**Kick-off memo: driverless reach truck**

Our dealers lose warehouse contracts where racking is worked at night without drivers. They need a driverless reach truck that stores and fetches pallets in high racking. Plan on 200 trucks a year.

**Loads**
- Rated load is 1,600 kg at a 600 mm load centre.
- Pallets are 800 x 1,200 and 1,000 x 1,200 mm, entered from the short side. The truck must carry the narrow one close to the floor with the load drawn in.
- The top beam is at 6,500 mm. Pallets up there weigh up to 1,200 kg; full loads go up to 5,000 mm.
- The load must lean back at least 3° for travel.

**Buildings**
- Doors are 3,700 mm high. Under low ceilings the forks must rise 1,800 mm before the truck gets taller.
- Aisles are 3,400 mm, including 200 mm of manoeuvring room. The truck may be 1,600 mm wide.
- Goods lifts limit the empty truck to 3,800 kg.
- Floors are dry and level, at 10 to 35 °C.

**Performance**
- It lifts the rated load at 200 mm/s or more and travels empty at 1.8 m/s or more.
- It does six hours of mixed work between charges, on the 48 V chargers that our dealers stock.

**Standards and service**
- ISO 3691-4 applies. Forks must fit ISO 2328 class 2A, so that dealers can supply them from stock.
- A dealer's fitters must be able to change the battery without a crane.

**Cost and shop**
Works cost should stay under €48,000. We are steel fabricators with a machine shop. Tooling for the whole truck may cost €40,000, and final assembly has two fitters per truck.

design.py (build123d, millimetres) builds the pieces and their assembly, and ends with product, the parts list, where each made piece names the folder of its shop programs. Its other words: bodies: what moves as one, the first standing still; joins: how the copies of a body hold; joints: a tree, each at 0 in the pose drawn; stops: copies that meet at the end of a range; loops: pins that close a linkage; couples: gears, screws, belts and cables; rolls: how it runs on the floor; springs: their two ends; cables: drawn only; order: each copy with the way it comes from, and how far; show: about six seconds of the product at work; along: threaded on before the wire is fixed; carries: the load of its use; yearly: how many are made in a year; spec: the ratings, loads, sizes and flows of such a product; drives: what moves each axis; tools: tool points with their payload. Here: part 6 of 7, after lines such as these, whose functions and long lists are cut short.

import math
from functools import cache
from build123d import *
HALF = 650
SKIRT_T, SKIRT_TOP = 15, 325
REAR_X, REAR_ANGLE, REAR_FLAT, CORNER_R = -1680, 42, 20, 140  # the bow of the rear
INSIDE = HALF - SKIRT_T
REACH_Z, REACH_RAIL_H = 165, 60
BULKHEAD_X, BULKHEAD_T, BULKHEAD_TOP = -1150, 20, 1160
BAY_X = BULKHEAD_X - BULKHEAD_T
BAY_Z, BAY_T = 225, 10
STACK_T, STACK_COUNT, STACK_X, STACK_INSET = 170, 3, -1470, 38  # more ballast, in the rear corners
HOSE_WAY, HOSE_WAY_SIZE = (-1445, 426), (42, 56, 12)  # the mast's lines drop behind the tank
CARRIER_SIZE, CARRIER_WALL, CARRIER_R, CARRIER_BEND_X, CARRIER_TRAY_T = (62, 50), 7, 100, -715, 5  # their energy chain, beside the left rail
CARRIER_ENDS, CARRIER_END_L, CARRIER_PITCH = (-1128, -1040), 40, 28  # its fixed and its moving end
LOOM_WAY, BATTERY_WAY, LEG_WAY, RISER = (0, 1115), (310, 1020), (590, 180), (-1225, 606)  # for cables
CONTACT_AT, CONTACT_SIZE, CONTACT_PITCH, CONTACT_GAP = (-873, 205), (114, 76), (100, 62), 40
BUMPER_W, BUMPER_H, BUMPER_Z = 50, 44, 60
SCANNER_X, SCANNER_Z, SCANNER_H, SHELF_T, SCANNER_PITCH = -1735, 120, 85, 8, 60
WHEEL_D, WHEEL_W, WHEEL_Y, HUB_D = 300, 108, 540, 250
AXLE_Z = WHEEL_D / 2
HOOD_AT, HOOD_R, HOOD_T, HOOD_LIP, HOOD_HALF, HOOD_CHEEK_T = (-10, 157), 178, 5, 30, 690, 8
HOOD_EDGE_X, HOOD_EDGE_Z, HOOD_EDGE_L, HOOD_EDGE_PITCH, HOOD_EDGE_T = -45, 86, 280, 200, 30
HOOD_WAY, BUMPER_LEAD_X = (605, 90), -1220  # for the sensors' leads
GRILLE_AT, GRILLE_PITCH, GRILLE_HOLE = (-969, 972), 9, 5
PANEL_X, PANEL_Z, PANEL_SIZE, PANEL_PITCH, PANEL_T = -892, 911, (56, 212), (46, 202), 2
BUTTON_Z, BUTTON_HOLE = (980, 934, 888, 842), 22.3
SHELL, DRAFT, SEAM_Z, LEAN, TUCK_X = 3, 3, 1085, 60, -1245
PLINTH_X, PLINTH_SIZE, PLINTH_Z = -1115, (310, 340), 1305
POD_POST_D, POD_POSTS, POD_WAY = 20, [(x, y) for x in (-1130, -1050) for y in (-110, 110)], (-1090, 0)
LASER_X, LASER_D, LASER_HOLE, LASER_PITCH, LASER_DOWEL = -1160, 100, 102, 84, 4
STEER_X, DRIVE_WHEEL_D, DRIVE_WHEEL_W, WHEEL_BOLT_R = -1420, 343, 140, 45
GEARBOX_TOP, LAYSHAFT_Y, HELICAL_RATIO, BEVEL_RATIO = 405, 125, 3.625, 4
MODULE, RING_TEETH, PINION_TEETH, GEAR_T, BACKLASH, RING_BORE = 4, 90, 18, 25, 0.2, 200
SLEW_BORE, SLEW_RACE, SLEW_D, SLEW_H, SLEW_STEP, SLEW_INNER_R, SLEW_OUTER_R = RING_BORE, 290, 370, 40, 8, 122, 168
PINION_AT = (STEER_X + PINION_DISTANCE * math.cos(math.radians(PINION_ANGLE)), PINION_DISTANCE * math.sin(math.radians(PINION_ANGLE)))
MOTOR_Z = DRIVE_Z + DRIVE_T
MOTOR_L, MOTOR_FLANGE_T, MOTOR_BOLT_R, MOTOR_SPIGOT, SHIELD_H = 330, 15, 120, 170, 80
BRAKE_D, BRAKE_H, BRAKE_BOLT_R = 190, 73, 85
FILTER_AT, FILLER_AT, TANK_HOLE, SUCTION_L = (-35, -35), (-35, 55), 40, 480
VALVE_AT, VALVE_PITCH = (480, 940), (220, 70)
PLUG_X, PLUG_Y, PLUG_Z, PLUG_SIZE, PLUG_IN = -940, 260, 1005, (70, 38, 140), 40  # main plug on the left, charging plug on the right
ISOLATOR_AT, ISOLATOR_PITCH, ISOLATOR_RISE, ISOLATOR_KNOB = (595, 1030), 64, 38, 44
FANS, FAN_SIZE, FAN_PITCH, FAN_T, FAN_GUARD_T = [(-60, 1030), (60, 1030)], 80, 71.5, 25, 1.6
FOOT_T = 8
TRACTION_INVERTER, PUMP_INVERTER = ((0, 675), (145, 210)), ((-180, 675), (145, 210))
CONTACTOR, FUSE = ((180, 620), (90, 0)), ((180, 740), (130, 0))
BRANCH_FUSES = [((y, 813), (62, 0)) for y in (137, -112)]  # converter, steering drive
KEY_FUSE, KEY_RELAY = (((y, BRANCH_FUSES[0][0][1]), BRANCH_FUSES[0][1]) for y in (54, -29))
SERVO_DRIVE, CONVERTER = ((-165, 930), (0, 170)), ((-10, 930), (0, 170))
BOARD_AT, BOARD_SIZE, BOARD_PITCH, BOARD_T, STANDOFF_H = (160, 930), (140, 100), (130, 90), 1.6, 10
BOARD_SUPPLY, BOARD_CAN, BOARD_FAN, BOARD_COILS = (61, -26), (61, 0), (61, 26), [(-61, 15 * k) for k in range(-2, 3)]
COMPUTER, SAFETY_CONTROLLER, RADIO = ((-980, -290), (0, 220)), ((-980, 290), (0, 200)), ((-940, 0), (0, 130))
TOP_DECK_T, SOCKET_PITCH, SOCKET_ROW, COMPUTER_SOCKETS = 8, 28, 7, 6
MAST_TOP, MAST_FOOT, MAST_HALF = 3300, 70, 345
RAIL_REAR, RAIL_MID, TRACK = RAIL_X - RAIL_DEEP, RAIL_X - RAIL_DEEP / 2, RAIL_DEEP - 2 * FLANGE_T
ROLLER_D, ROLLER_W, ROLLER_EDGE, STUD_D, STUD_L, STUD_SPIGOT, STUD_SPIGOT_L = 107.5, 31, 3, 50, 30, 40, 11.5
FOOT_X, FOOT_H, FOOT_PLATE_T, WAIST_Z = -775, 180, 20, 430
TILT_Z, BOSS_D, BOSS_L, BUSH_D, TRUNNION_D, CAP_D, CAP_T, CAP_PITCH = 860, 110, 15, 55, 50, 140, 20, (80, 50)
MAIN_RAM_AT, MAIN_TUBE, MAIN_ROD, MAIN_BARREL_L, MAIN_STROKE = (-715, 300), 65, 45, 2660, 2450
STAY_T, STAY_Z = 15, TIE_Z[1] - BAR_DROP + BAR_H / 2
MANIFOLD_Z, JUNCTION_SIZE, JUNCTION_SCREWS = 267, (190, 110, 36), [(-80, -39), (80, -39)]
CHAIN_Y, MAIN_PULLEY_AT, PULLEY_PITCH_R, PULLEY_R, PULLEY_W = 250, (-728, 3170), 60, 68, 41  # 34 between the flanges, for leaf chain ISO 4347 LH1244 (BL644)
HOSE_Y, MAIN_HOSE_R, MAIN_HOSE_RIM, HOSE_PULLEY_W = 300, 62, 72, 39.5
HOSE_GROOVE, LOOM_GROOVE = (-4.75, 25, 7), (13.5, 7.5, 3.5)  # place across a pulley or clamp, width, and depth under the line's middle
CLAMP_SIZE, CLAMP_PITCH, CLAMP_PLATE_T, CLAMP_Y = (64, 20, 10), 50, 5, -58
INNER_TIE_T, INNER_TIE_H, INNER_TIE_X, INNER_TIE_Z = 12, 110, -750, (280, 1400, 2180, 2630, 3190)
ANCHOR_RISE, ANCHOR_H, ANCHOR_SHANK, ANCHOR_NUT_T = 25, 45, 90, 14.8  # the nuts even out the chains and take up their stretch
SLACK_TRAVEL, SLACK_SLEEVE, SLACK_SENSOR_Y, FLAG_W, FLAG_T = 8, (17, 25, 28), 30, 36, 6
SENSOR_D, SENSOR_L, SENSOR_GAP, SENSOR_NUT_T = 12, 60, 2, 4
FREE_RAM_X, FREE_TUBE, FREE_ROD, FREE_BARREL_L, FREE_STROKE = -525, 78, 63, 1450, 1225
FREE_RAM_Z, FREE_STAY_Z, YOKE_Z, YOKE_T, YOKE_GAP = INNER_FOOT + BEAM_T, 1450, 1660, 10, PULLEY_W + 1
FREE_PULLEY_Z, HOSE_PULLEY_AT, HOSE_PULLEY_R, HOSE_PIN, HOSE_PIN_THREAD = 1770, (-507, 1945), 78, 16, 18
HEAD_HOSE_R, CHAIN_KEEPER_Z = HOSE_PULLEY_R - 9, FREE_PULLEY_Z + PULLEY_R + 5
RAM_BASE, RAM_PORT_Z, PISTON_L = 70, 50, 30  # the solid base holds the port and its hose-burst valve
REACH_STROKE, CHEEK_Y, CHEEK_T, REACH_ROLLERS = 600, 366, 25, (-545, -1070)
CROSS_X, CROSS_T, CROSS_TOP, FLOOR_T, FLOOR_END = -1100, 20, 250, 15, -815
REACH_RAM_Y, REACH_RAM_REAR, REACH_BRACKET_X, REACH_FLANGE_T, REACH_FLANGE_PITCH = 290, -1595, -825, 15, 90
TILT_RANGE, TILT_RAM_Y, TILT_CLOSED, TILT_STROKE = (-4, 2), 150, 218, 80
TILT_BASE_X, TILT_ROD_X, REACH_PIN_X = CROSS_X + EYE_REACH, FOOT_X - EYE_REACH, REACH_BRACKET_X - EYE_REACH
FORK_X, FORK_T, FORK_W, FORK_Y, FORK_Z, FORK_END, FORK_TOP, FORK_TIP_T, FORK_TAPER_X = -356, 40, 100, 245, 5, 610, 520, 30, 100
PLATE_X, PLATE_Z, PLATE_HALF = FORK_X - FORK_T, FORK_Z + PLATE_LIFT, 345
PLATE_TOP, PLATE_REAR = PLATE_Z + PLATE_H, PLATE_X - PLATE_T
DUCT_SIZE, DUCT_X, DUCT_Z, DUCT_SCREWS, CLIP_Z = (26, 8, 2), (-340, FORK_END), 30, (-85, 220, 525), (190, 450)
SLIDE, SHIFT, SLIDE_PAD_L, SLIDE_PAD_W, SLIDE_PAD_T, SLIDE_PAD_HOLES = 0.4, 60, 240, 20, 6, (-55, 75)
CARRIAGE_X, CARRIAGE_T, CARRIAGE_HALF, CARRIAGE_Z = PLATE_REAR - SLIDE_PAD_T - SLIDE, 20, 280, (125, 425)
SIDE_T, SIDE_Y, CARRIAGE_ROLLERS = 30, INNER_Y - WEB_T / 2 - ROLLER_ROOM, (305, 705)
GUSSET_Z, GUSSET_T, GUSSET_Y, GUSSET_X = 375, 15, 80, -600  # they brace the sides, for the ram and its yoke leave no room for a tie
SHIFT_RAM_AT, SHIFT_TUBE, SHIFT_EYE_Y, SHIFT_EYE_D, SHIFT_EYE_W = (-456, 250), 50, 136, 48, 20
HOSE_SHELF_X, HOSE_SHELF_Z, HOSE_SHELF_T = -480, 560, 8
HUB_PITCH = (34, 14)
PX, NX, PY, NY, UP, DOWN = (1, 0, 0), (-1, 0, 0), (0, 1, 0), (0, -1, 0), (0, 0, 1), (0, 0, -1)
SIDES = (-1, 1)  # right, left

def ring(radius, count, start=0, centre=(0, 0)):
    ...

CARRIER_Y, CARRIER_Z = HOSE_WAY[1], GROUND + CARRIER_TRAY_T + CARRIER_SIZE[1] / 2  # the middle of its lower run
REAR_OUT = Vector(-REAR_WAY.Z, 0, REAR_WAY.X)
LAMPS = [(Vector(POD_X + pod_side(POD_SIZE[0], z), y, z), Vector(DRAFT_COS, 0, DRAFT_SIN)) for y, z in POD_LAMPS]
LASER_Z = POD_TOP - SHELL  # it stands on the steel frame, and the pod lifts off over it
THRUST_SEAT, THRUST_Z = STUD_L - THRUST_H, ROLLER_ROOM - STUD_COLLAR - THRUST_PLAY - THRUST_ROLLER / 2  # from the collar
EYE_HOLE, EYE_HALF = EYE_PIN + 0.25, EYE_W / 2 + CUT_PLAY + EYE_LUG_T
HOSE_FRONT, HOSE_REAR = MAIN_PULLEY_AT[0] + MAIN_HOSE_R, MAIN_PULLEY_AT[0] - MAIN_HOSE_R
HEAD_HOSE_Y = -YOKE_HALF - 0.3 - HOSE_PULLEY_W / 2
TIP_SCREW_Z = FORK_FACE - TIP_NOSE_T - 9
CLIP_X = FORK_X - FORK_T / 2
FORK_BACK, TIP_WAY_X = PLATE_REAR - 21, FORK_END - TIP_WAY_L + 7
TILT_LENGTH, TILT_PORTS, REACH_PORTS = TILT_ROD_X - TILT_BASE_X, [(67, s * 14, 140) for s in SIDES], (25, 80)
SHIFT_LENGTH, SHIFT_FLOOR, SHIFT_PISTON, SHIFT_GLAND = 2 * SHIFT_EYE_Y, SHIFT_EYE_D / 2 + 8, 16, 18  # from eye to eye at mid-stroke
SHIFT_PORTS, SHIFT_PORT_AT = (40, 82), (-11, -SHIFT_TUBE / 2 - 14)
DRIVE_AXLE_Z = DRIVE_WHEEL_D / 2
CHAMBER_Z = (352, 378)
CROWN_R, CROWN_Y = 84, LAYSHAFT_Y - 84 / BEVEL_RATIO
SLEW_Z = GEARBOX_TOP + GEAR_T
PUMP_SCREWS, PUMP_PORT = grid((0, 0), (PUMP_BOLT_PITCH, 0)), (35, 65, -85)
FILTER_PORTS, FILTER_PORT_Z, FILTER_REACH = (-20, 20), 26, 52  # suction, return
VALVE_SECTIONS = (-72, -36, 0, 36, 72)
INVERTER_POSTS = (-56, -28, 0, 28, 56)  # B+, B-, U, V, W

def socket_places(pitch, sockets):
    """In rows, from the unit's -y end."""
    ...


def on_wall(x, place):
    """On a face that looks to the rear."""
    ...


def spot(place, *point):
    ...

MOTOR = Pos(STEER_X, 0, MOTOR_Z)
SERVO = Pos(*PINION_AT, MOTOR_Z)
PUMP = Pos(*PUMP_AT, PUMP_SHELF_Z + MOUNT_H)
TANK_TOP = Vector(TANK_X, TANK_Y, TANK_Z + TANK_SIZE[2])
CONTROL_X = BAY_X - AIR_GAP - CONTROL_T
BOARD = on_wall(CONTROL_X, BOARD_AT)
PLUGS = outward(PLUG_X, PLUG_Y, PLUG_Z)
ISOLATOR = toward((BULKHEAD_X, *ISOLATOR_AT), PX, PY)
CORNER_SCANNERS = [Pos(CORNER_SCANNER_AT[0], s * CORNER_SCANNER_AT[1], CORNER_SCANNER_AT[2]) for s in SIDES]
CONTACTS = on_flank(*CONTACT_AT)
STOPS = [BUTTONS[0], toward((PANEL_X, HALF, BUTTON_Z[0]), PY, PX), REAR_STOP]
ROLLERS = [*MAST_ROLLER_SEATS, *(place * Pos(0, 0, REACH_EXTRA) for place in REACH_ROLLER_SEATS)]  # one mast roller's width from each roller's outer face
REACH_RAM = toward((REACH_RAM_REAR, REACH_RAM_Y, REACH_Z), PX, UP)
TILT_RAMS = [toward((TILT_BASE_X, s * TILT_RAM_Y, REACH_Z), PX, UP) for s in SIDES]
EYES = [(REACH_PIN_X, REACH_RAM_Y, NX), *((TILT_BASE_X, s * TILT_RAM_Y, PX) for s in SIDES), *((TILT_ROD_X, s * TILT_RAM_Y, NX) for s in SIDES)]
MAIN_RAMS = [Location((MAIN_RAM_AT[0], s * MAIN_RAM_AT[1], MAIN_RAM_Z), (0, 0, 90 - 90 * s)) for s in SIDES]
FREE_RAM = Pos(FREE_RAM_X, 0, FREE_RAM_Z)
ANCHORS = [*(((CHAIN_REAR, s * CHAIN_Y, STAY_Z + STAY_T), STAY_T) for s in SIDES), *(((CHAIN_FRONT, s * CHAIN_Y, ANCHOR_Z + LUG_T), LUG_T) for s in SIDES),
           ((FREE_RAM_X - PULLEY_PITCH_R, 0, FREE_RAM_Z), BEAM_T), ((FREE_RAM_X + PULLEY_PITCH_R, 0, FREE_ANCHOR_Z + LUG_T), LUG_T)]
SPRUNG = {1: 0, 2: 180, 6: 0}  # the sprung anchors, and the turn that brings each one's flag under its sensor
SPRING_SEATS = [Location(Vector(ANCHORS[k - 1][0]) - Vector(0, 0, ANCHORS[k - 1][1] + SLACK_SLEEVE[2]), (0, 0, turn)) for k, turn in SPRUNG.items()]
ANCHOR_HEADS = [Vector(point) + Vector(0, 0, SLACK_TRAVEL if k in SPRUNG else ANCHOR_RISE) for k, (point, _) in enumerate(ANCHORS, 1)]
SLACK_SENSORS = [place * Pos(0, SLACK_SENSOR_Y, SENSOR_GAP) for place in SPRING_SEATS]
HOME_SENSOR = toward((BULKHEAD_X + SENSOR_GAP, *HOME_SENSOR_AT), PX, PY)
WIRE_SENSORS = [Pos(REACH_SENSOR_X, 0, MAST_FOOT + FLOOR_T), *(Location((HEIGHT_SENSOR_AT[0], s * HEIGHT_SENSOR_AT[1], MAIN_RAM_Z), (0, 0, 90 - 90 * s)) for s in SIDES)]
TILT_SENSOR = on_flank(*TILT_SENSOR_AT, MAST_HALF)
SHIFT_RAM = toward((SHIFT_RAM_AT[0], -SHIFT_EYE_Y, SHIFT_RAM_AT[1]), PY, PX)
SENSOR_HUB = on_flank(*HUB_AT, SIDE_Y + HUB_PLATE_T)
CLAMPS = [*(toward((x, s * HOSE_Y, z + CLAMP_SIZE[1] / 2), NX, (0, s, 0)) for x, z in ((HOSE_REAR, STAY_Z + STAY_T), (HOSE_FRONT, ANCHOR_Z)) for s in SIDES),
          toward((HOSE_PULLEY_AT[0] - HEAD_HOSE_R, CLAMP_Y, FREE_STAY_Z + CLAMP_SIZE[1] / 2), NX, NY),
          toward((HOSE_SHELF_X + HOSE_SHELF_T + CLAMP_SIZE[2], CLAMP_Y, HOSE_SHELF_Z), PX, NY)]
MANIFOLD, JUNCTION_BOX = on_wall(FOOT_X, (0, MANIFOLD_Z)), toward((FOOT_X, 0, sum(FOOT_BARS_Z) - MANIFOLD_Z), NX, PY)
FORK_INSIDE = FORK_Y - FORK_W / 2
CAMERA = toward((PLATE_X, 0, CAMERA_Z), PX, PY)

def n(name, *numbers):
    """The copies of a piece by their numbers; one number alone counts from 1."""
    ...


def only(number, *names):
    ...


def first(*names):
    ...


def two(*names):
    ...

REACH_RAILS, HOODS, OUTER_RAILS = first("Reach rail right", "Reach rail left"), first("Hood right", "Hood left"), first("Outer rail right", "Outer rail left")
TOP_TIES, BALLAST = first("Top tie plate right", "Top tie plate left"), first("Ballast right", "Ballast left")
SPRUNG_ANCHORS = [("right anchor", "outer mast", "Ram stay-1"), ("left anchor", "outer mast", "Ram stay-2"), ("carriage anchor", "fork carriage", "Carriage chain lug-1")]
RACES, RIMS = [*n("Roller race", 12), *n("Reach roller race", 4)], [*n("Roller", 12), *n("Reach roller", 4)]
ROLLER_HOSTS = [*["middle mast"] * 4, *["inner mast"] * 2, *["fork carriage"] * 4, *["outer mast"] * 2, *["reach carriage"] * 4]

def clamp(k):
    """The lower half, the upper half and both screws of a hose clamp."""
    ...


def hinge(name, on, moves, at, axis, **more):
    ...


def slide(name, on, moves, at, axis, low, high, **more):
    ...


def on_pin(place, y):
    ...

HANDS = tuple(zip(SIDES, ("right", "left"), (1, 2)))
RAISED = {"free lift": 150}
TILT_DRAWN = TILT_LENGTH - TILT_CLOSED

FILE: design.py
joints = [
    hinge("steer", "chassis", "steered unit", (STEER_X, 0, SLEW_Z + SLEW_H / 2), UP, range=[-90, 90]),
    hinge("steering pinion", "chassis", "steering pinion", (*PINION_AT, MOTOR_Z + 20), UP),
    hinge("traction", "steered unit", "drive wheel", (STEER_X, CROWN_Y, DRIVE_AXLE_Z), PY),
    hinge("layshaft", "steered unit", "layshaft", (STEER_X, LAYSHAFT_Y, CHAMBER_Z[0] - 40), UP),
    hinge("traction rotor", "steered unit", "traction rotor", (STEER_X, 0, GEARBOX_TOP - 15), UP),
    *(hinge(f"{hand} wheel", "chassis", f"{hand} wheel", (0, s * (WHEEL_Y + WHEEL_W / 2), AXLE_Z), PY) for s, hand, _ in HANDS),
    slide("reach", "chassis", "reach carriage", (sum(REACH_ROLLERS) / 2, 0, REACH_Z), PX, 0, REACH_STROKE),
    hinge("tilt", "reach carriage", "outer mast", (RAIL_MID, 0, TILT_Z), PY, range=list(TILT_RANGE), after=RAISED),
    *(hinge(f"{hand} tilt barrel", "reach carriage", f"{hand} tilt barrel", (TILT_BASE_X, s * TILT_RAM_Y, REACH_Z), PY, range=[-2, 4]) for s, hand, _ in HANDS),
    *(slide(f"{hand} tilt rod", f"{hand} tilt barrel", f"{hand} tilt rod", (TILT_BASE_X + TILT_CLOSED / 2, s * TILT_RAM_Y, REACH_Z), PX, -TILT_DRAWN, TILT_STROKE - TILT_DRAWN)
      for s, hand, _ in HANDS),
    slide("main lift", "outer mast", "middle mast", (RAIL_MID, 0, MAST_TOP / 2), UP, 0, MAIN_STROKE),
    slide("inner stage", "middle mast", "inner mast", (RAIL_MID, 0, MAST_TOP / 2), UP, 0, MAIN_STROKE),
    slide("free lift", "inner mast", "yoke", (FREE_RAM_X, 0, FREE_RAM_Z + FREE_BARREL_L), UP, 0, FREE_STROKE),
    slide("carriage", "inner mast", "fork carriage", (RAIL_MID, 0, sum(CARRIAGE_ROLLERS) / 2), UP, 0, 2 * FREE_STROKE),
    slide("side shift", "fork carriage", "forks", (PLATE_REAR, 0, sum(CARRIAGE_Z) / 2), PY, -SHIFT, SHIFT),
    hinge("shift barrel", "fork carriage", "shift barrel", SHIFT_RAM.position, PX, range=[-0.5, 0.5]),
    slide("shift rod", "shift barrel", "shift rod", spot(SHIFT_RAM, 0, 0, SHIFT_EYE_Y), PY, -SHIFT, SHIFT),
    *(slide(body, host, body, ANCHORS[k - 1][0], UP, -SLACK_TRAVEL, 0, holds_by="load") for k, (body, host, _) in zip(SPRUNG, SPRUNG_ANCHORS)),
    *(hinge(f"{hand} chain pulley", "middle mast", f"{hand} chain pulley", on_pin(MAIN_PULLEY_AT, s * CHAIN_Y), PY) for s, hand, _ in HANDS),
    *(hinge(f"{hand} hose pulley", "middle mast", f"{hand} hose pulley", on_pin(MAIN_PULLEY_AT, s * HOSE_Y), PY) for s, hand, _ in HANDS),
    hinge("yoke pulley", "yoke", "yoke pulley", (FREE_RAM_X, 0, FREE_PULLEY_Z), PY),
    hinge("head pulley", "yoke", "head pulley", on_pin(HOSE_PULLEY_AT, HEAD_HOSE_Y), PY),
    *(hinge(f"roller {k}", host, f"roller {k}", spot(place, 0, 0, ROLLER_W / 2), PY) for k, (host, place) in enumerate(zip(ROLLER_HOSTS, ROLLERS), 1)),
    *(hinge(f"side roller {k}", host, f"side roller {k}", spot(place, 0, 0, THRUST_Z), UP if host == "reach carriage" else PX)
      for k, (host, place) in enumerate(zip(ROLLER_HOSTS, ROLLERS), 1)),
]

STROKES = [("reach", "Reach cylinder", 1, 0, REACH_STROKE), ("main lift", "Main ram", 1, 0, MAIN_STROKE), ("free lift", "Free ram", 1, 0, FREE_STROKE),
           ("side shift", "Shift cylinder", 1, -SHIFT, SHIFT)]
stops = [{"joint": joint, "at": end, "between": only(k, f"{ram} rod", f"{ram} barrel")} for joint, ram, k, *ends in STROKES for end in ends]
stops += [{"joint": body, "at": end, "between": [copy, plate]} for k, (number, (body, _, plate)) in enumerate(zip(SPRUNG, SPRUNG_ANCHORS), 1)
          for end, copy in ((0, f"Anchor sleeve-{k}"), (-SLACK_TRAVEL, f"Chain anchor-{number}"))]
springs = [{"copy": f"Anchor spring-{k}", "from": [body, list(seat.position)], "to": [host, list(spot(seat, 0, 0, SLACK_SLEEVE[2]))]}
           for k, (seat, (body, host, _)) in enumerate(zip(SPRING_SEATS, SPRUNG_ANCHORS), 1)]
loops = [{"between": [f"{hand} tilt rod", "outer mast"], "at": [TILT_ROD_X, s * TILT_RAM_Y, REACH_Z], "axis": list(PY)} for s, hand, _ in HANDS]
loops += [{"between": ["shift rod", "forks"], "at": list(spot(SHIFT_RAM, 0, 0, SHIFT_LENGTH)), "axis": list(PX)}]

couples = [
    {"follows": "steering pinion", "drive": "steer", "ratio": -RING_TEETH / PINION_TEETH, "between": first("Steering pinion", "Ring gear")},
    {"follows": "layshaft", "drive": "traction", "ratio": BEVEL_RATIO, "between": first("Gearbox layshaft", "Gearbox output"), "unit": True},
    {"follows": "traction rotor", "drive": "layshaft", "ratio": -HELICAL_RATIO, "between": first("Gearbox input", "Gearbox layshaft"), "unit": True},
    {"follows": "inner stage", "drive": "main lift", "ratio": 1, "cable": True},
    {"follows": "carriage", "drive": "free lift", "ratio": 2, "cable": True},
]

# Cylinders are rated at 180 bar and peak at 200, on their weaker stroke. Tilt and main lift have two each, of which one is named
drives = [
    {"joint": "traction", "by": first("Traction motor", "Traction rotor"), "rated": 500, "peak": 1200, "speed": 670, "brake": True, "with": "steer"},
    {"joint": "steer", "by": first("Steering motor", "Steering shaft"), "rated": 430, "peak": 900, "speed": 60},
    {"joint": "reach", "by": first("Reach cylinder barrel", "Reach cylinder rod"), "rated": 22600, "peak": 25000, "speed": 150},
    {"joint": "tilt", "by": first("Tilt cylinder barrel", "Tilt cylinder rod"), "rated": 31400, "peak": 34900, "speed": 2},
    {"joint": "main lift", "by": first("Main ram barrel", "Main ram rod"), "rated": 57000, "peak": 63000, "speed": 120},
    {"joint": "free lift", "by": first("Free ram barrel", "Free ram rod"), "rated": 56000, "peak": 62000, "speed": 120},
    {"joint": "side shift", "by": first("Shift cylinder barrel", "Shift cylinder rod"), "rated": 16900, "peak": 18800, "speed": 50},
]


# Chains, hoses and cables


def cable(kind, *stations, body="chassis"):
    """kind is diameter and finish. A station is a point and a heading; a name between stations changes the body that carries them."""
    through = []
    for station in stations:
        if isinstance(station, str):
            body = station
        else:
            through.append([body, [round(v, 2) for v in Vector(station[0])], [round(v, 4) for v in Vector(station[1]).normalized()]])
    return {"d": kind[0], "finish": kind[1], "through": through}


def back(stations):
    return [(point, -Vector(way)) for point, way in stations[::-1]]


def over(centre, radius, y):
    """Up the rear of a pulley and down its front."""
    x, z = centre
    return [((x - radius * math.cos(a), y, z + radius * math.sin(a)), (math.sin(a), 0, math.cos(a))) for a in (k * math.pi / 4 for k in range(5))]


def anchor_eye(number):
    return ANCHOR_HEADS[number - 1] + Vector(0, 0, ANCHOR_H)


def in_carrier(y, layer):
    """Along the energy chain; layer is the height above the middle of its lower run."""
    radius, middle = CARRIER_R - layer, CARRIER_Z + CARRIER_R
    bend = [((CARRIER_BEND_X + radius * math.sin(a), y, middle - radius * math.cos(a)), (math.cos(a), 0, math.sin(a))) for a in (k * math.pi / 4 for k in range(5))]
    return [((CARRIER_ENDS[0] + CARRIER_END_L / 2, y, middle - radius), PX), "reach carriage", *bend, ((CARRIER_ENDS[1] + CARRIER_END_L / 2, y, middle + radius), NX)]


def to_mast(lane, end_y):
    """Down behind the tank, through the energy chain, and across the reach carriage in a bow that takes up the tilt. lane is its place across and up in the chain."""
    across, rise = lane
    x, y, radius = HOSE_WAY[0] + rise, CARRIER_Y + across, 60 + across
    turn, top = CARRIER_ENDS[1] - CARRIER_END_L / 2, CARRIER_Z + 2 * CARRIER_R - rise
    return [((x, y, TANK_TOP.Z), DOWN), ((x, y, CARRIER_Z + CARRIER_R), DOWN), ((HOSE_WAY[0] + CARRIER_R, y, CARRIER_Z + rise), PX), *in_carrier(y, rise), ((turn, y, top), NX),
            ((turn - radius, y - radius, top), NY), ((turn - radius, end_y + 120, top), NY), ((turn - radius + 120, end_y, top), PX), "outer mast"]


def through_clamp(k, at, way):
    return [(spot(CLAMPS[k], at, 0, 0) + Vector(way) * s * CLAMP_SIZE[1] / 2, way) for s in SIDES]


def over_main_pulley(k, at, radius=MAIN_HOSE_R):
    """From the clamp on a ram stay over the middle mast's head to the clamp on the inner mast's foot; k is 0 on the right and 1 on the left."""
    y = spot(CLAMPS[k], at, 0, 0).Y
    return [((HOSE_REAR, y, WAIST_Z + FOOT_H), UP), *through_clamp(k, at, UP), "middle mast", *over(MAIN_PULLEY_AT, radius, y), "inner mast", *through_clamp(k + 2, at, DOWN),
            ((HOSE_FRONT, y, INNER_TIE_Z[0]), DOWN)]


def over_head_pulley(at):
    """Under the lowest tie and up the inner mast, over the yoke, and down to the carriage's clamp."""
    radius, foot, y = 66 + at, INNER_TIE_Z[0], CLAMP_Y - at
    return [((HOSE_FRONT, HOSE_Y + at - radius, foot - radius), NY), ((HOSE_FRONT, y + radius, foot - radius), NY), ((HOSE_FRONT, y, foot), UP), ((HOSE_FRONT + 20, y, 760), UP),
            ((HOSE_PULLEY_AT[0] - HEAD_HOSE_R, y, 1100), UP), *through_clamp(4, at, UP), "yoke", *over(HOSE_PULLEY_AT, HEAD_HOSE_R, HEAD_HOSE_Y - at),
            "fork carriage", *through_clamp(5, at, DOWN)]


def valve_port(section, row):
    return spot(on_wall(BAY_X, VALVE_AT), VALVE_SECTIONS[section], 20 * row, 97)


def from_valve(section, lane):
    """The first three sections feed the mast."""
    port = valve_port(section, -math.copysign(1, lane[1]))
    x, y = HOSE_WAY[0] + lane[1], CARRIER_Y + lane[0]
    return [(port, NX), ((x + 75, (port.Y + y) / 2, port.Z - 12), (-1, (y - port.Y) / 110, -0.35))]


def block_side(place, s, z):
    """A port in the right (-1) or left end of the manifold or the junction box, z above its middle."""
    return place.position + Vector(-JUNCTION_SIZE[2] / 2, s * JUNCTION_SIZE[0] / 2, z)

def manifold_rear(y, z):
    return spot(MANIFOLD, -y, z, JUNCTION_SIZE[2])


def power_post(unit, number, z=0):
    """Where a cable lug leaves an inverter's post, z above or below it."""
    return spot(on_wall(CONTROL_X, unit[0]), INVERTER_POSTS[number], 55 + z, 70)


def signal_plug(unit, x=0):
    """The leads leave its underside."""
    return spot(on_wall(CONTROL_X, unit[0]), x, -80, 68)


def wall_socket(unit, sockets, number):
    return spot(on_wall(CONTROL_X, unit[0]), *socket_places(unit[1], sockets)[number], 67)


def deck_socket(unit, number, sockets=COMPUTER_SOCKETS, height=82):
    """The sockets of computer and safety controller lie under the hatches."""
    (x, y), turn = unit[0], -1 if unit is SAFETY_CONTROLLER else 1
    u, v = socket_places(unit[1], 2 * SOCKET_ROW if unit is SAFETY_CONTROLLER else sockets)[number]
    return Vector(x + turn * u, y + turn * v, SEAM_Z + height)


def board_plug(place, height=9):
    return spot(BOARD, *place, STANDOFF_H + BOARD_T + height)


def into_socket(unit, number):
    end, s = deck_socket(unit, number), math.copysign(1, unit[0][1])
    return [((end.X - 6, end.Y - s * 26, end.Z + 26 + 10 * (number < SOCKET_ROW)), (0.2, s, 0)), (end, DOWN)]


def to_deck(way, unit, number):
    """Through one of twelve places in the loom's hole, between the pod's posts, and down into a socket."""
    u, v = [*ring(17, 10), (-4, 0), (4, 0)][way]
    s, y, z = math.copysign(1, unit[0][1]), LOOM_WAY[0] + u, LOOM_WAY[1] + v
    return [((BAY_X - 10, y, z), PX), ((BULKHEAD_X, y, z), PX), ((POD_WAY[0] - s * u, s * 110, 1180 + v), (0, s, 0.3)), *into_socket(unit, number)]


def from_leg(s, u, v, top):
    """Out of a leg through the bulkhead, and up its side to height top."""
    y, z = s * (LEG_WAY[0] + u), LEG_WAY[1] + v
    return [((BULKHEAD_X, y, z), NX), ((BAY_X, y, z), NX), ((RISER[0] + v, s * (RISER[1] + u), BAY_Z + 5), UP), ((RISER[0] + v, s * (RISER[1] + u), top), UP)]


def battery_way(s, u, v):
    """Through the bulkhead, toward the rear."""
    return [((x, s * (BATTERY_WAY[0] + u), BATTERY_WAY[1] + v), NX) for x in (BULKHEAD_X + 5, BAY_X - 5)]


def from_plug(s, x, u, v, z=0):
    """Out of a battery plug, in a bow long enough to pull it, and back through the bulkhead."""
    end = Vector(PLUG_X + x, s * (PLUG_Y + PLUG_SIZE[2]), PLUG_Z + z)
    return [(end, (0, s, 0)), ((PLUG_X - 70, end.Y + s * (70 + x), end.Z), NX), ((PLUG_X - 140 - x / 2, end.Y - s * 20, BATTERY_WAY[1] + v), (0, -s, 0)), *battery_way(s, u, v)]


def branch_post(number, side):
    """side is -1 ahead of the fuse, and 1 behind it."""
    return spot(on_wall(CONTROL_X, BRANCH_FUSES[number][0]), 12 * side * (1 - 2 * number), 0, 32)


def key_post(unit, side):
    """On the key fuse or the key relay; side is -1 where the current comes in, and 1 where it leaves."""
    return spot(on_wall(CONTROL_X, unit[0]), 12 * side, 0, 32)


def from_pod(y, number):
    return [((POD_WAY[0], y, PLINTH_Z + 15), DOWN), ((POD_WAY[0], y, PLINTH_Z - 15), DOWN), ((POD_WAY[0], -110, 1222 - y), NY), *into_socket(COMPUTER, number)]


def tilt_hose(s, hand, k, outer):
    """A level loop behind the mast's foot, which rolls as the mast tilts; the two of a cylinder lie one inside the other."""
    start, port = manifold_rear(s * PORT_PITCH * (0.5 if outer else 1.5), -PORT_PITCH), spot(TILT_RAMS[k - 1], *TILT_PORTS[outer == (s < 0)])
    radius = abs(port.Y - start.Y) / 2
    loop = [((TILT_LOOP_X - radius * math.sin(a), start.Y + s * radius * (1 - math.cos(a)), port.Z), (-math.cos(a), s * math.sin(a), 0)) for a in (j * math.pi / 2 for j in range(3))]
    return cable(HOSE, "outer mast", (start, NX), f"{hand} tilt barrel", *loop, (port, PX))


def slack_lead(s, k):
    """From the sensor on a ram stay, down beside the fixed run of the hoses, to the junction box."""
    top, x = spot(SLACK_SENSORS[k - 1], 0, 0, SENSOR_L), JUNCTION_BOX.position.X - JUNCTION_SIZE[2] / 2
    return cable(THIN_LEAD, "outer mast", (top, UP), (top + Vector(0, -s * 15, 15), (0, -s, 0)), (top + Vector(0, -s * 30, 0), DOWN), ((top.X, top.Y - s * 30, STAY_Z - 90), DOWN),
                 ((x, s * (HOSE_Y - 24), STAY_Z - 260), DOWN), ((x, s * (HOSE_Y - 24), 680), DOWN), ((x, s * 170, 570), (0, -s, 0)),
                 (spot(JUNCTION_BOX, s * 60, -JUNCTION_SIZE[1] / 2, JUNCTION_SIZE[2] / 2), DOWN))


def fork_lead(s):
    """Down the shank's clips, along the duct, and through the blade to the back of the tip sensor."""
    y, x = s * (FORK_INSIDE - 4.5), CLIP_X + 13
    duct, way = s * (FORK_INSIDE - 3), TIP_SCREW_Z + 2
    return ["forks", ((x, y, FORK_TOP + 10), DOWN), ((x, y, 75), DOWN), ((DUCT_X[0], duct, DUCT_Z + 7), PX), ((DUCT_SCREWS[-1] + 10, duct, DUCT_Z + 7), PX),
            ((TIP_WAY_X - 10, duct, way), PX), ((TIP_WAY_X + 1, s * (FORK_INSIDE + 9), way), (0, s, 0)), ((TIP_WAY_X, s * (FORK_Y - 12), way), (0, s, 0)),
            ((TIP_WAY_X + 12, s * FORK_Y, way), PX), ((FORK_END, s * FORK_Y, TIP_SCREW_Z), PX)]


def hub_entry(s, k):
    """s is -1 in the rear slot and 1 in the front one; k counts upward from -1."""
    entry = spot(SENSOR_HUB, s * HUB_PITCH[0] / 2, k * HUB_PITCH[1], 0)
    return [(entry, PY), (entry + Vector(0, 18, 0), PY)]


CHAIN, WIRE = (18, "blackened steel"), (1, "steel")  # leaf chain BL644; draw wire
ENERGY_CHAIN = (CARRIER_SIZE[1], "black plastic")
SUCTION, PRESSURE, LIFT_HOSE, FREE_HOSE, RAM_HOSE, HOSE = ((d, "black rubber") for d in (25, 19, 20, 16, 15, 12))
PLUS, MINUS, PHASE, THIN_PLUS, THIN_MINUS = (12, "red plastic"), (12, "black plastic"), (10, "orange plastic"), (5, "red plastic"), (5, "black plastic")
LOOM, LEAD, THIN_LEAD = ((d, "black plastic") for d in (7, 5, 4))
KEY_LINE = (3, "red plastic")
PORT_PITCH, FEED_Z, TILT_LOOP_X = 35, CARRIER_Z + 2 * CARRIER_R - MANIFOLD_Z, -985
LIFT_LANE, TILT_LANES, SHIFT_LANES, LOOM_LANES = (13, 7.5), [(-4, s * 9) for s in SIDES], [(-17, s * 9) for s in SIDES], [(9, -10), (17, -10)]
TWIN = [HOSE_GROOVE[0] + s * 6.1 for s in SIDES]
FILTER_OUT, FILTER_IN = (TANK_TOP + Vector(FILTER_AT) + Vector(x, -FILTER_REACH, FILTER_PORT_Z) for x in FILTER_PORTS)
FUSE_IN, FUSE_OUT = (spot(on_wall(CONTROL_X, FUSE[0]), s * 31, 0, 44) for s in SIDES)
CONTACTOR_IN, CONTACTOR_OUT = (spot(on_wall(CONTROL_X, CONTACTOR[0]), s * 17, 0, 77) for s in SIDES)
ISOLATOR_OUT, ISOLATOR_IN = (spot(ISOLATOR, -44, 0, ISOLATOR_RISE + s * 17) for s in SIDES)
SERVO_SOCKETS, CONVERTER_SOCKETS = ([wall_socket(unit, count, k) for k in range(count)] for unit, count in ((SERVO_DRIVE, 4), (CONVERTER, 5)))
LUG, SMALL_LUG = Vector(0, 0, 7), Vector(0, 0, 4)

chains = [
    *(cable(CHAIN, f"{hand} anchor", (anchor_eye(k), UP), "middle mast", *over(MAIN_PULLEY_AT, PULLEY_PITCH_R, s * CHAIN_Y), "inner mast", (anchor_eye(k + 2), DOWN)) for s, hand, k in HANDS),
    cable(CHAIN, "inner mast", (anchor_eye(5), UP), "yoke", *over((FREE_RAM_X, FREE_PULLEY_Z), PULLEY_PITCH_R, 0), "carriage anchor", (anchor_eye(6), DOWN)),
    cable(ENERGY_CHAIN, *in_carrier(CARRIER_Y, 0)),
]

# Oil, ISO 11158 HV 32: tank, pump, valve bank, cylinders, and back through the filter. The hoses that flex are thermoplastic mast hose, SAE 100R18, 210 bar:
# DN6 bends to R35 and DN10 to R55; the lift line to the manifold is compact wire-braid hose, DN12, R70. At 20 C and full speed the free ram's DN10 hose loses 7 bar,
# of the 23 by which it leads the main rams, and the whole line 9 of the 16 that the empty carriage makes. Each hose ends on its port without its fitting
hoses = [
    cable(SUCTION, (spot(PUMP, *PUMP_PORT), PX), ((-1210, -305, 505), (0, 1, 0.5)), ((-1224, -250, 520), (-0.15, 1, 0)), ((-1228, 130, 520), PY), ((-1300, 235, 570), (-1, 0.6, 1)),
          ((FILTER_OUT.X, 275, 710), UP), (FILTER_OUT, PY)),
    cable(PRESSURE, (spot(PUMP, PUMP_PORT[0], -PUMP_PORT[1], PUMP_PORT[2]), PX), ((-1203, -400, 520), (0, 1, 0.4)), ((-1225, -290, 548), (-0.3, 1, 0)), ((-1256, -150, 520), PY),
          ((-1256, 100, 520), PY), ((-1335, 185, 580), (-1, 0.6, 1)), ((-1385, 250, 800), UP), ((-1345, 338, 958), (0.3, 1, 0)), (valve_port(4, 1), PX)),
    cable(PRESSURE, (valve_port(4, -1), NX), ((-1325, 350, 922), NY), ((-1315, 290, 862), DOWN), (FILTER_IN, PY)),
    # lift, tilt and side shift
    *(cable(kind, *from_valve(section, lane), *to_mast(lane, k * PORT_PITCH), (manifold_rear(k * PORT_PITCH, FEED_Z), PX))
      for k, (kind, section, lane) in enumerate([(LIFT_HOSE, 0, LIFT_LANE), *((HOSE, 1, lane) for lane in TILT_LANES), *((HOSE, 2, lane) for lane in SHIFT_LANES)], -2)),
    *(cable(HOSE, (valve_port(3, row), NX), ((-1420, 370, 930 + 20 * row), (-1, -0.7, -0.4)), ((REACH_RAM_REAR + z, REACH_RAM_Y + 4, 680), DOWN), (spot(REACH_RAM, 48, 0, z), DOWN))
      for row, z in zip(SIDES, REACH_PORTS[::-1])),
    *(tilt_hose(*hand, outer) for hand in HANDS for outer in (False, True)),
    *(cable(RAM_HOSE, "outer mast", (block_side(MANIFOLD, s, -5), (0, s, 0)), ((FOOT_X + 10, s * 200, MANIFOLD_Z - 3), (1, s * 0.8, 0)), ((MAIN_RAM_AT[0] - 8, s * 225, 200), DOWN),
            (spot(ram, 0, 4 - MAIN_TUBE / 2, RAM_PORT_Z), (0, s, 0))) for s, ram in zip(SIDES, MAIN_RAMS)),
    cable(FREE_HOSE, "outer mast", (block_side(MANIFOLD, -1, PORT_PITCH - 5), NY), *over_main_pulley(0, HOSE_GROOVE[0], MAIN_HOSE_R + 1), ((HOSE_FRONT, -230, 215), PY),
          ((HOSE_FRONT, -210, 215), PY), ((-595, -125, 222), (1, 0.4, 0)), (spot(FREE_RAM, 0, 4 - FREE_TUBE / 2, RAM_PORT_Z), PY)),
    # the twin hose to the side shift leaves by the manifold's top and its left end
    *(cable(HOSE, "outer mast", *start, *over_main_pulley(1, at), *over_head_pulley(at), ((HOSE_SHELF_X, CLAMP_Y - at, 440), DOWN), ((HOSE_SHELF_X, CLAMP_Y - at, GUSSET_Z + GUSSET_T), DOWN),
            "shift barrel", (spot(SHIFT_RAM, *SHIFT_PORT_AT, z), DOWN))
      for at, z, start in zip(TWIN, SHIFT_PORTS[::-1], ([(spot(MANIFOLD, -2 * PORT_PITCH, JUNCTION_SIZE[1] / 2, JUNCTION_SIZE[2] / 2), UP), ((HOSE_REAR, 115, 367), PY)],
                                                        [(block_side(MANIFOLD, 1, PORT_PITCH - 5), PY)]))),
]

# 48 V rail, battery 400 Ah, 350 A for seconds, 50 mm2: battery plug, isolator, 300 A fuse, main contactor, traction and pump inverters (350 A, 35 mm2 to the motors);
# steering drive (25 A, 50 A peak to its motor, 4 mm2) behind a 30 A fuse. Both poles are insulated from the frame.
# 48 V key line, 1.5 mm2, from ahead of the contactor: 10 A key fuse, key relay (on with the 24 V rail), both inverters' signal plugs. From it they pre-charge
# their capacitors and the steering drive's, and the safety controller closes the contactor only once they report the link full.
# 48 V charge, 100 A, 35 mm2: flank contacts to the battery's switched socket.
# 24 V rail, 20 A, from the converter, which is fed ahead of the contactor through a 30 A fuse and runs only while the key selector enables it:
# safety controller, computer, radio, laser; valve driver board (6 A) through the contactor's auxiliary contact.
# Traction inverter: traction motor, its sensor bearing and thermistor, and the brake (2.3 A). Pump inverter: pump motor and its thermistor.
# Steering drive: steering motor and its absolute encoder. Valve driver board: valve coils (1.2 A each) and both fans.
# Safety controller, one socket to a lead: three stop buttons in two channels, panel, sounder, rear scanner, both corner scanners, bumper with the hood edges,
# pressure sensor, and the safety loom from the mast: both height encoders, reach encoder, reach home sensor, tilt sensor and the three slack chain sensors, all in two channels.
# It compares the two heights, and the reach with its home sensor; a broken wire, a mismatch or a late value is a stop. A slack chain stops the lowering.
# A stop takes the inverters' torque and drops the brake and the contactor, which lets the valves shut.
# Computer: CAN to all drives and the battery; mast loom to camera, fork tips and shift sensor; laser; lamps. It gets the safe values from the safety controller.
power = [
    cable(PLUS, (spot(PLUGS[1], 20, 0, PLUG_SIZE[2]), PY), ((PLUG_X - 70, 500, PLUG_Z + 10), NX), (ISOLATOR_IN, PY)),
    cable(PLUS, (ISOLATOR_OUT, NY), ((BULKHEAD_X + 45, 380, BATTERY_WAY[1] + 6), NY), *battery_way(1, 10, 4), ((-1235, 275, 960), (-0.2, -0.5, -1)), (FUSE_IN + LUG, DOWN)),
    cable(MINUS, *from_plug(1, -20, -10, -4), ((-1262, 245, 975), (0, -0.6, -1)), ((-1266, 125, 845), (0, -1, -0.8)), (power_post(TRACTION_INVERTER, 1, 9), DOWN)),
    cable(PLUS, (FUSE_OUT - LUG, DOWN), ((-1271, 168, 685), (-0.6, 0.6, -1)), (CONTACTOR_IN + LUG, DOWN)),
    cable(PLUS, (CONTACTOR_OUT - Vector(0, 7, 0), NY), (power_post(TRACTION_INVERTER, 0, -9), UP)),
    cable(PLUS, (power_post(TRACTION_INVERTER, 0) - Vector(6, 0, 0), (-1, -1, 0)), ((-1294, 20, 730), NY), ((-1294, -88, 730), NY), (power_post(PUMP_INVERTER, 0) - Vector(6, 0, 0), (1, -1, 0))),
    cable(MINUS, (power_post(TRACTION_INVERTER, 1, -9), DOWN), ((-1275, -62, 655), NY), (power_post(PUMP_INVERTER, 1, -9), UP)),
    *(cable(PHASE, (power_post(TRACTION_INVERTER, 2 + k, 9), UP), ((-1286 - 7 * k, 50 - 14 * k, 815 - 11 * k), (-0.1, 1, 0.5)), ((-1345 - 14 * k, 150 - 11 * k, 865 - 6 * k), (-1, 0.2, 0)),
            (spot(MOTOR, 28 - 28 * k, 132, MOTOR_L - SHIELD_H + 47), DOWN)) for k in range(3)),
    *(cable(PHASE, (power_post(PUMP_INVERTER, 2 + k, 9), UP), (spot(PUMP, 28 * k - 28, 137, MOTOR_L - SHIELD_H + 41), NY)) for k in range(3)),
    cable(THIN_PLUS, (power_post(PUMP_INVERTER, 0, 9), UP), (power_post(PUMP_INVERTER, 0, 48), UP), (branch_post(1, -1) - Vector(4, 0, 0), PX)),
    cable(THIN_PLUS, (branch_post(1, 1) + SMALL_LUG, UP), ((-1290, -119, 848), UP), (SERVO_SOCKETS[0] + Vector(0, 3, 0), PX)),
    cable(THIN_MINUS, (power_post(PUMP_INVERTER, 1, 9), UP), ((-1292, -132, 845), UP), (SERVO_SOCKETS[0] - Vector(0, 3, 0), PX)),
    *(cable(kind, (SERVO_SOCKETS[k], NX), (spot(SERVO, 62, 0, z), NX)) for kind, k, z in ((PHASE, 2, 215), (LOOM, 3, 255))),
    cable(THIN_PLUS, (FUSE_OUT + LUG, UP), (branch_post(0, -1) - SMALL_LUG, UP)),
    cable(THIN_PLUS, (branch_post(0, 1) + SMALL_LUG, UP), ((-1285, 85, 874), (-0.4, -1, 0)), (CONVERTER_SOCKETS[0] + Vector(0, 3, 0), PX)),
    cable(THIN_PLUS, (branch_post(0, 1) - Vector(0, 4, 0), NY), (key_post(KEY_FUSE, -1) + Vector(0, 4, 0), NY)),
    cable(KEY_LINE, (key_post(KEY_FUSE, 1) - Vector(0, 4, 0), NY), (key_post(KEY_RELAY, -1) + Vector(0, 4, 0), NY)),
    *(cable(KEY_LINE, (key_post(KEY_RELAY, 1) + Vector(2 * s, -4, 0), NY), ((-1237 + 2 * s, -90 - 3 * s, 770), DOWN), ((-1237 + 2 * s, -90 - 3 * s, 650), DOWN),
            ((-1273, -90 - 22 * s, 607), (0, -s, 0)), (spot(on_wall(CONTROL_X, unit[0]), -30 * s, -68, 68), (0, -s, 0))) for s, unit in zip(SIDES, (TRACTION_INVERTER, PUMP_INVERTER))),
    cable(THIN_MINUS, (power_post(TRACTION_INVERTER, 1, 9), UP), ((-1293, 36, 850), UP), (CONVERTER_SOCKETS[0] - Vector(0, 3, 0), PX)),
    *(cable((10, kind[1]), *from_plug(-1, 20 * s, 9 * s, -5), ((RISER[0] - 5, -480, 1060 - 6 * s), NY), *back(from_leg(-1, -6 * s, -5, 880)),
            ((CONTACT_AT[0] + s * CONTACT_GAP / 2 - 42, -560 + 6 * s, CONTACT_AT[1]), PX), (spot(CONTACTS, s * CONTACT_GAP / 2, 0, -48), NY)) for s, kind in zip(SIDES, (PLUS, MINUS))),
]

signals = [
    cable(LOOM, (CONVERTER_SOCKETS[1], NX), ((-1300, 50, 905), PY), (board_plug(BOARD_SUPPLY, 12), PX)),
    cable(THIN_LEAD, (CONVERTER_SOCKETS[3] + Vector(5, 0, -9), DOWN), ((-1246, -34, 845), PX), (spot(on_wall(CONTROL_X, KEY_RELAY[0]), 0, 15, FOOT_T + 9), DOWN)),
    cable(LEAD, (spot(on_wall(CONTROL_X, CONTACTOR[0]), 33, 0, 45), NY), ((-1257, 94, 700), UP), ((-1262, 78, 850), UP), (board_plug(BOARD_SUPPLY, 12), PX)),
    cable(LOOM, (CONVERTER_SOCKETS[2], NX), ((-1298, -6, 905), UP), ((-1285, 0, 1030), UP), *to_deck(8, SAFETY_CONTROLLER, 12)),
    cable(LOOM, (CONVERTER_SOCKETS[3], NX), ((-1298, -34, 905), UP), ((-1285, -20, 1030), UP), *to_deck(6, COMPUTER, 2)),
    cable(LEAD, (CONVERTER_SOCKETS[4], NX), ((-1295, -75, 905), (0, -0.5, 1)), ((-1250, -280, 1035), (0.5, -1, 0)), *back(battery_way(-1, 0, 12)), ((-1110, -380, 1045), NY),
          ((-1000, -590, 1045), PX), ((PANEL_X - 35, 42 - HALF, BUTTON_Z[1] + 30), DOWN), ((PANEL_X - 15, 36 - HALF, BUTTON_Z[1]), PX)),
    cable(LOOM, (signal_plug(TRACTION_INVERTER, 24), DOWN), ((-1280, -55, 570), NY), ((-1290, -88, 640), UP), ((-1308, -92, 730), UP), ((-1290, -96, 1000), UP), *to_deck(7, SAFETY_CONTROLLER, 11)),
    cable(LOOM, (signal_plug(TRACTION_INVERTER, 12), DOWN), ((-1273, -85, 556), NY), (signal_plug(PUMP_INVERTER, -20), UP)),
    cable(LEAD, (signal_plug(PUMP_INVERTER), DOWN), ((-1292, -170, 578), NX), ((-1312, -150, 640), UP), ((-1312, -146, 835), UP), (SERVO_SOCKETS[1], PX)),
    cable(LEAD, (signal_plug(TRACTION_INVERTER, -24), DOWN), ((-1280, 60, 570), PY), ((-1296, 98, 640), UP), ((-1275, 104, 860), UP), (board_plug(BOARD_CAN), PX)),
    cable(LEAD, *from_plug(1, 0, -4, 12, 12), ((-1237, 262, 1040), NY), ((-1263, 125, 985), (-0.2, -0.6, -1)), (board_plug(BOARD_CAN), PX)),
    cable(THIN_LEAD, (spot(on_wall(BAY_X, VALVE_AT), 95, -25, 45), NY), ((-1225, 350, 940), UP), ((-1205, 340, 1060), UP), ((-1205, 280, 1128), NY), ((-1215, 60, 1128), NY),
          *to_deck(11, SAFETY_CONTROLLER, 13)),
    cable(LEAD, (spot(on_wall(CONTROL_X, CONTACTOR[0]), 0, 33, 30), UP), ((-1246, 94, 720), UP), ((-1246, 88, 815), UP), ((-1240, 72, 900), UP), ((-1240, 70, 1030), UP),
          *to_deck(9, SAFETY_CONTROLLER, 10)),
    *(cable(LEAD, (signal_plug(TRACTION_INVERTER, x), DOWN), ((-1293, -35 - x, 565 - x / 2), (-0.4, -1, 0)), ((-1315 + x, -108, 640), UP), ((-1315 + x, -108, z - 40), UP),
            (Vector(STEER_X + 0.8 * r, -0.6 * r, z), (-0.8, 0.6, 0))) for x, r, z in ((0, 107, MOTOR_Z + MOTOR_L - 10), (-12, BRAKE_D / 2, MOTOR_Z + MOTOR_L + 35))),
    cable(LEAD, (signal_plug(PUMP_INVERTER, 20), DOWN), ((-1295, -225, 578), (-1, -1, 0)), ((-1312, -262, 640), UP), ((-1312, -275, 780), UP),
          (spot(PUMP, 25, 104, MOTOR_L - SHIELD_H + 15), NY)),
    cable(THIN_LEAD, (board_plug(BOARD_FAN), NX), ((-1270, 130, 1020), (0, 1, 0.5)), ((-1225, 295, 1005), (1, 0.4, 0)), *back(battery_way(1, 4, -15)), ((BULKHEAD_X + 22, 280, 1005), NY),
          ((BULKHEAD_X + FAN_T / 2, FANS[1][0] + FAN_SIZE / 2, FANS[1][1]), NY)),
    cable(THIN_LEAD, *(((BULKHEAD_X + FAN_T / 2, y - math.copysign(FAN_SIZE / 2, y), z), PY) for y, z in FANS)),
    *(cable(LEAD, (board_plug(place), NX), ((-1275 - 6 * k, 280, 1020), (0, 1, 1)), ((-1240, VALVE_AT[0] - x - 35, 1075 + 5 * k), PY), (spot(on_wall(BAY_X, VALVE_AT), x, 95, 45), DOWN))
      for k, (place, x) in enumerate(zip(BOARD_COILS[::-1], VALVE_SECTIONS[::-1]))),
    cable(LOOM, *back(into_socket(SAFETY_CONTROLLER, 8)), ((-950, 160, 1200), NY), ((-950, -160, 1200), NY), *into_socket(COMPUTER, 4)),
    cable(LEAD, (deck_socket(RADIO, 2, 3, 57), UP), ((-915, -110, 1200), NY), *into_socket(COMPUTER, 5)),
    cable(LOOM, ((LASER_X, 0, LASER_Z - 30), DOWN), *from_pod(8, 0)),
    cable(THIN_LEAD, (LAMPS[1][0] - LAMPS[1][1] * 25, -LAMPS[1][1]), *from_pod(-6, 3)),
    cable(THIN_LEAD, *((point - way * 25, way * s) for s, (point, way) in zip(SIDES, LAMPS))),
    # stop buttons, panel and sounder
    cable(LOOM, ((PANEL_X, HALF - 28, BUTTON_Z[0] + 19), UP), ((-890, 540, 1130), NY), ((-905, 400, 1200), NY), (deck_socket(SAFETY_CONTROLLER, 0), DOWN)),
    cable(LOOM, ((PANEL_X, 28 - HALF, BUTTON_Z[0] + 19), UP), ((-878, -540, 1120), PY), ((-872, 0, 1150), PY), ((-880, 220, 1185), (0, 1, 0.2)), *into_socket(SAFETY_CONTROLLER, 7)),
    *(cable(LEAD, ((PANEL_X, 26 - HALF, low + 19), UP), ((PANEL_X, 26 - HALF, high - 19), UP)) for high, low in zip(BUTTON_Z, BUTTON_Z[1:])),
    cable(THIN_LEAD, ((GRILLE_AT[0], 26 - HALF, GRILLE_AT[1] + 44), UP), ((-900, -540, 1130), PY), ((-880, -400, 1135), PY), ((-878, 0, 1160), PY), ((-900, 220, 1200), (-0.2, 1, 0.1)),
          *into_socket(SAFETY_CONTROLLER, 1)),
    cable(LEAD, (spot(STOPS[2], 15, 0, -24), NY), (spot(STOPS[2], 35, 0, -44), -REAR_OUT), ((-1450, -20, 1050), (1, 0.2, 0.5)), *to_deck(10, SAFETY_CONTROLLER, 9)),
    # scanners, bumper and hood edges
    cable(LEAD, ((SCANNER_X + 50, 0, SCANNER_Z + 30), PX), ((REAR_X + SKIRT_T, 0, SCANNER_Z + 30), PX), ((-1640, -40, 150), NY), ((-1595, -250, 160), (0.5, -1, 0.2)), ((-1555, -293, BAY_Z), UP),
          ((-1545, -293, 750), UP), ((-1400, -150, 1070), (1, 0.8, 0.4)), *to_deck(3, SAFETY_CONTROLLER, 2)),
    cable(THIN_LEAD, ((BUMPER_LEAD_X, -HALF, BUMPER_Z + BUMPER_H / 2), PY), ((BUMPER_LEAD_X, -INSIDE, BUMPER_Z + BUMPER_H / 2), PY), ((RISER[0] - 15, -RISER[1], BAY_Z - 20), UP),
          ((RISER[0] - 15, -RISER[1], 1020), UP), ((-1245, -500, 1110), PY), ((-1240, -80, 1130), PY), *to_deck(2, SAFETY_CONTROLLER, 3)),
    *(cable(LEAD, (spot(place, -15, -s * 20, 20), (-3, -s * 4, 0)), ((70, s * 660, HOOD_WAY[1]), NX), ((-130, s * 660, HOOD_WAY[1]), NX),
            ((-158, s * 632, HOOD_WAY[1]), (0, -s, 0)), ((HOOD_AT[0] - HOOD_R + HOOD_T, s * HOOD_WAY[0], HOOD_WAY[1]), NX), ((-900, s * 560, 130), NX), *from_leg(s, 0, 10, 1020),
            ((-1220, s * 500, 1115), (0, -s, 0)), ((-1230, s * 70, 1115), (0, -s, 0)), *to_deck(way, SAFETY_CONTROLLER, number))
      for s, place, way, number in zip(SIDES, CORNER_SCANNERS, (4, 1), (4, 5))),
    *(cable(THIN_LEAD, *(((x, s * (HOOD_HALF + 5), HOOD_EDGE_Z - 3), NX) for x in (HOOD_EDGE_X - HOOD_EDGE_L / 2, HOOD_AT[0] - HOOD_R - 2))) for s in SIDES),
    # mast
    cable(LOOM, *back(to_deck(5, COMPUTER, 1)), ((-1260, 10, 1100), (-0.5, 1, 0)), ((-1400, 330, 1040), (-0.6, 1, -0.3)), ((-1478, 425, 900), (0, 0.3, -1)), *to_mast(LOOM_LANES[0], -130),
          ((-845, -130, 299), PX), ((-806, -130, 338), UP), (block_side(JUNCTION_BOX, -1, -30), PY)),
    cable(LOOM, *back(to_deck(0, SAFETY_CONTROLLER, 6)), ((-1250, 60, 1100), (-0.5, 1, 0)), ((-1396, 345, 1045), (-0.6, 1, -0.3)), ((-1478, 437, 900), (0, 0.3, -1)), *to_mast(LOOM_LANES[1], -144),
          ((-845, -144, 299), PX), ((-806, -144, 350), UP), (block_side(JUNCTION_BOX, -1, -15), PY)),
    *(cable(LEAD, "reach carriage", *start, ((-890, y, 135), PX), "outer mast", ((-835, y, 200), UP), ((-818, y, 305), UP),
            (spot(JUNCTION_BOX, gland, JUNCTION_SIZE[1] / 2, JUNCTION_SIZE[2] / 2), UP))
      for y, gland, start in ((-88, -50, [(spot(WIRE_SENSORS[0], 0, -34, 42), NY), ((-960, -88, 130), PX)]),
                              (-102, -75, [(spot(HOME_SENSOR, 0, 0, SENSOR_L), PX), ((-1000, -102, 150), (1, 0, -0.3))]))),
    *(cable(LEAD, "outer mast", (spot(place, 0, -34, 42), (0, -s, 0)), ((-730, s * 112, 190), UP), ((-752, s * 105, 262), (-1, 0, 0.7)), ((-769, s * 92, 310), (0, -s * 0.4, 1)),
            (spot(JUNCTION_BOX, s * 25, JUNCTION_SIZE[1] / 2, JUNCTION_SIZE[2] / 2), UP)) for s, place in zip(SIDES, WIRE_SENSORS[1:])),
    *(slack_lead(s, k) for s, _, k in HANDS),
    cable(THIN_LEAD, "outer mast", (spot(TILT_SENSOR, -40, 0, 7), NX), ((-636, -350, 2860), DOWN), ((-640, -340, 2770), DOWN), ((-640, -340, 410), DOWN), ((-715, -342, 350), NX),
          ((-765, -270, 380), (-0.2, 1, 0.3)), (block_side(JUNCTION_BOX, -1, 0), PY)),
    cable(LOOM, "outer mast", (block_side(JUNCTION_BOX, 1, 0), PY), ((HOSE_REAR - 14, 260, 450), (0, 1, 0.8)), *over_main_pulley(1, LOOM_GROOVE[0]), *over_head_pulley(LOOM_GROOVE[0]),
          ((-460, -108, 500), NY), ((-450, -145, 545), UP), *back(hub_entry(-1, -1))),
    cable(THIN_LEAD, "fork carriage", *hub_entry(-1, 0), ((-440, -110, 575), (0, 1, -1)), ((-440, -45, 520), (0, 1, -0.6)), ((-481, -36, 460), DOWN), ((-481, -36, 330), DOWN),
          "shift barrel", (spot(SHIFT_RAM, -15, -20, SHIFT_PORTS[1] + 22), DOWN)),
    cable(THIN_LEAD, "fork carriage", *hub_entry(-1, 1), ((-432, -120, 600), (0, 1, -0.7)), ((-434, -10, 530), (0, 1, -0.6)), ((-460, SLACK_SENSOR_Y, 470), DOWN),
          (spot(SLACK_SENSORS[2], 0, 0, SENSOR_L), DOWN)),
    *(cable(THIN_LEAD, "fork carriage", *hub_entry(1, k), bow, *fork_lead(s)) for s, k, bow in zip(SIDES, (-1, 1), (((-390, -110, 590), DOWN), ((-390, 110, 680), PY)))),
    cable(LEAD, "fork carriage", *hub_entry(1, 0), ((-408, 20, 570), (0, 1, -0.3)), ((-478, 62, 480), DOWN), ((-478, 62, 170), DOWN), "forks", ((PLATE_REAR - 10, 0, PLATE_Z + 24), PX),
          ((PLATE_X - 4, 0, PLATE_Z + 24), PX), (spot(CAMERA, 0, -18, 14), UP)),
    cable(WIRE, "reach carriage", (spot(WIRE_SENSORS[0], -35, 0, 42), NX), "chassis", ((BULKHEAD_X, 0, MAST_FOOT + FLOOR_T + 42), NX)),
    *(cable(WIRE, "outer mast", (spot(place, 0, 0, 77), UP), "fork carriage", ((place.position.X, place.position.Y, CARRIAGE_ROLLERS[1] + 28), UP)) for place in WIRE_SENSORS[1:]),
]
cables = [*chains, *hoses, *power, *signals]


# Order of assembly


def put(copies, way=None, travel=100):
    step = {"put": [copies] if isinstance(copies, str) else copies}
    return {**step, "from": list(Vector(way)), "travel": travel} if way else step


def along(copies, *path):
    return {**put(copies), "path": [list(move) for move in path]}


def sides(copies, travel=100, way=1):
    """The first half from the right and the second from the left; way = -1 from between them."""
    half = len(copies) // 2
    return [put(copies[:half], (0, -way, 0), travel), put(copies[half:], (0, way, 0), travel)]


def group(name, *steps):
    return {"group": name, "steps": list(steps)}


def load_wheel(s, hand, k):
    out, inside = (0, s, 0), (0, -s, 0)
    bearing = lambda number: only(number, "Wheel bearing inner", "Wheel bearing outer")
    return [group(f"{hand} wheel", put(f"Wheel hub-{k}"), put(f"Load tyre-{k}", out, 120), put(bearing(k), inside, 60), put(f"Bearing spacer-{k}", out), put(bearing(k + 2), out, 60),
                  put(f"Stub axle-{k}", inside, 150), put(f"Axle nut-{k}", out, 30)),
            along(f"@{hand} wheel", (0, s * 23, 0), (0, 0, -350)), put(n("Axle screw", 12)[6 * k - 6:6 * k], inside, 60)]

def eye_pin(k, *way_out):
    """The pin comes from the middle of the truck, its circlip from outside."""
    y = EYES[k - 1][1]
    return [along(f"Cylinder pin-{k}", (0, math.copysign(EYE_HALF, y) - y, 0), *way_out), put(f"Cylinder pin circlip-{k}", (0, math.copysign(1, y), 0), 8)]


def panel_control(head, block, way):
    return [*(put(copy, way, 40) for copy in head), put(f"Switch block-{block}", -Vector(way), 40)]


def rollers(*numbers, travel=100, way=1):
    """Onto their studs: the bearing, and the side roller on its shim."""
    half = len(numbers) // 2
    parts = lambda k: ([RACES[k - 1], RIMS[k - 1]], only(k, "Roller shim"), only(k, "Side roller housing", "Side roller"))
    return [put([copy for k in some for copy in parts(k)[turn]], (0, s * way, 0), travel) for s, some in zip(SIDES, (numbers[:half], numbers[half:])) for turn in range(3)]


def nutted_sensor(copy, k, way):
    """It comes from the side that it looks to, which lies opposite way, with its first nut on."""
    return [group(f"sensor {k}", put(copy), put(f"Sensor nut-{2 * k - 1}", -Vector(way), 40)), put(f"@sensor {k}", -Vector(way), 50), put(f"Sensor nut-{2 * k}", way, 25)]


def hose_clamps(*numbers, way=NX):
    return [put([copy for k in numbers for copy in clamp(k)[part]], way, 30) for part in (slice(1), slice(1, 2), slice(2, 4))]


chassis_order = [
    put("Bulkhead-1"), put("Skirt-1", NX, 1100), put(two("Leg plate"), PX), put(REACH_RAILS, PX), put(two("Leg top"), UP), put(two("Hood segment"), UP), *sides(HOODS, 250),
    *sides(two("Hood cheek")), put(two("Scanner lug"), DOWN, 40), put("Carrier tray-1", DOWN), put("Battery deck-1", UP, 900), put("Battery stop-1", UP), put("Front wall-1", UP, 900),
    put("Top deck-1", UP), put(n("Pod post", 4), UP), *sides(two("Cover post")), *sides(n("Flank pad", 4)),
    put(two("Drive cheek"), UP, 950), put(two("Bay floor"), DOWN, 200), put(BALLAST, DOWN, 200), *(put(n("Corner ballast", 2 * k + 1, 2 * k + 2), UP, 200) for k in range(STACK_COUNT)),
    put("Drive plate-1", UP, 700), put(two("Pump shelf leg"), UP, 950), put("Pump shelf-1", UP, 700), put(two("Air bar"), NX),
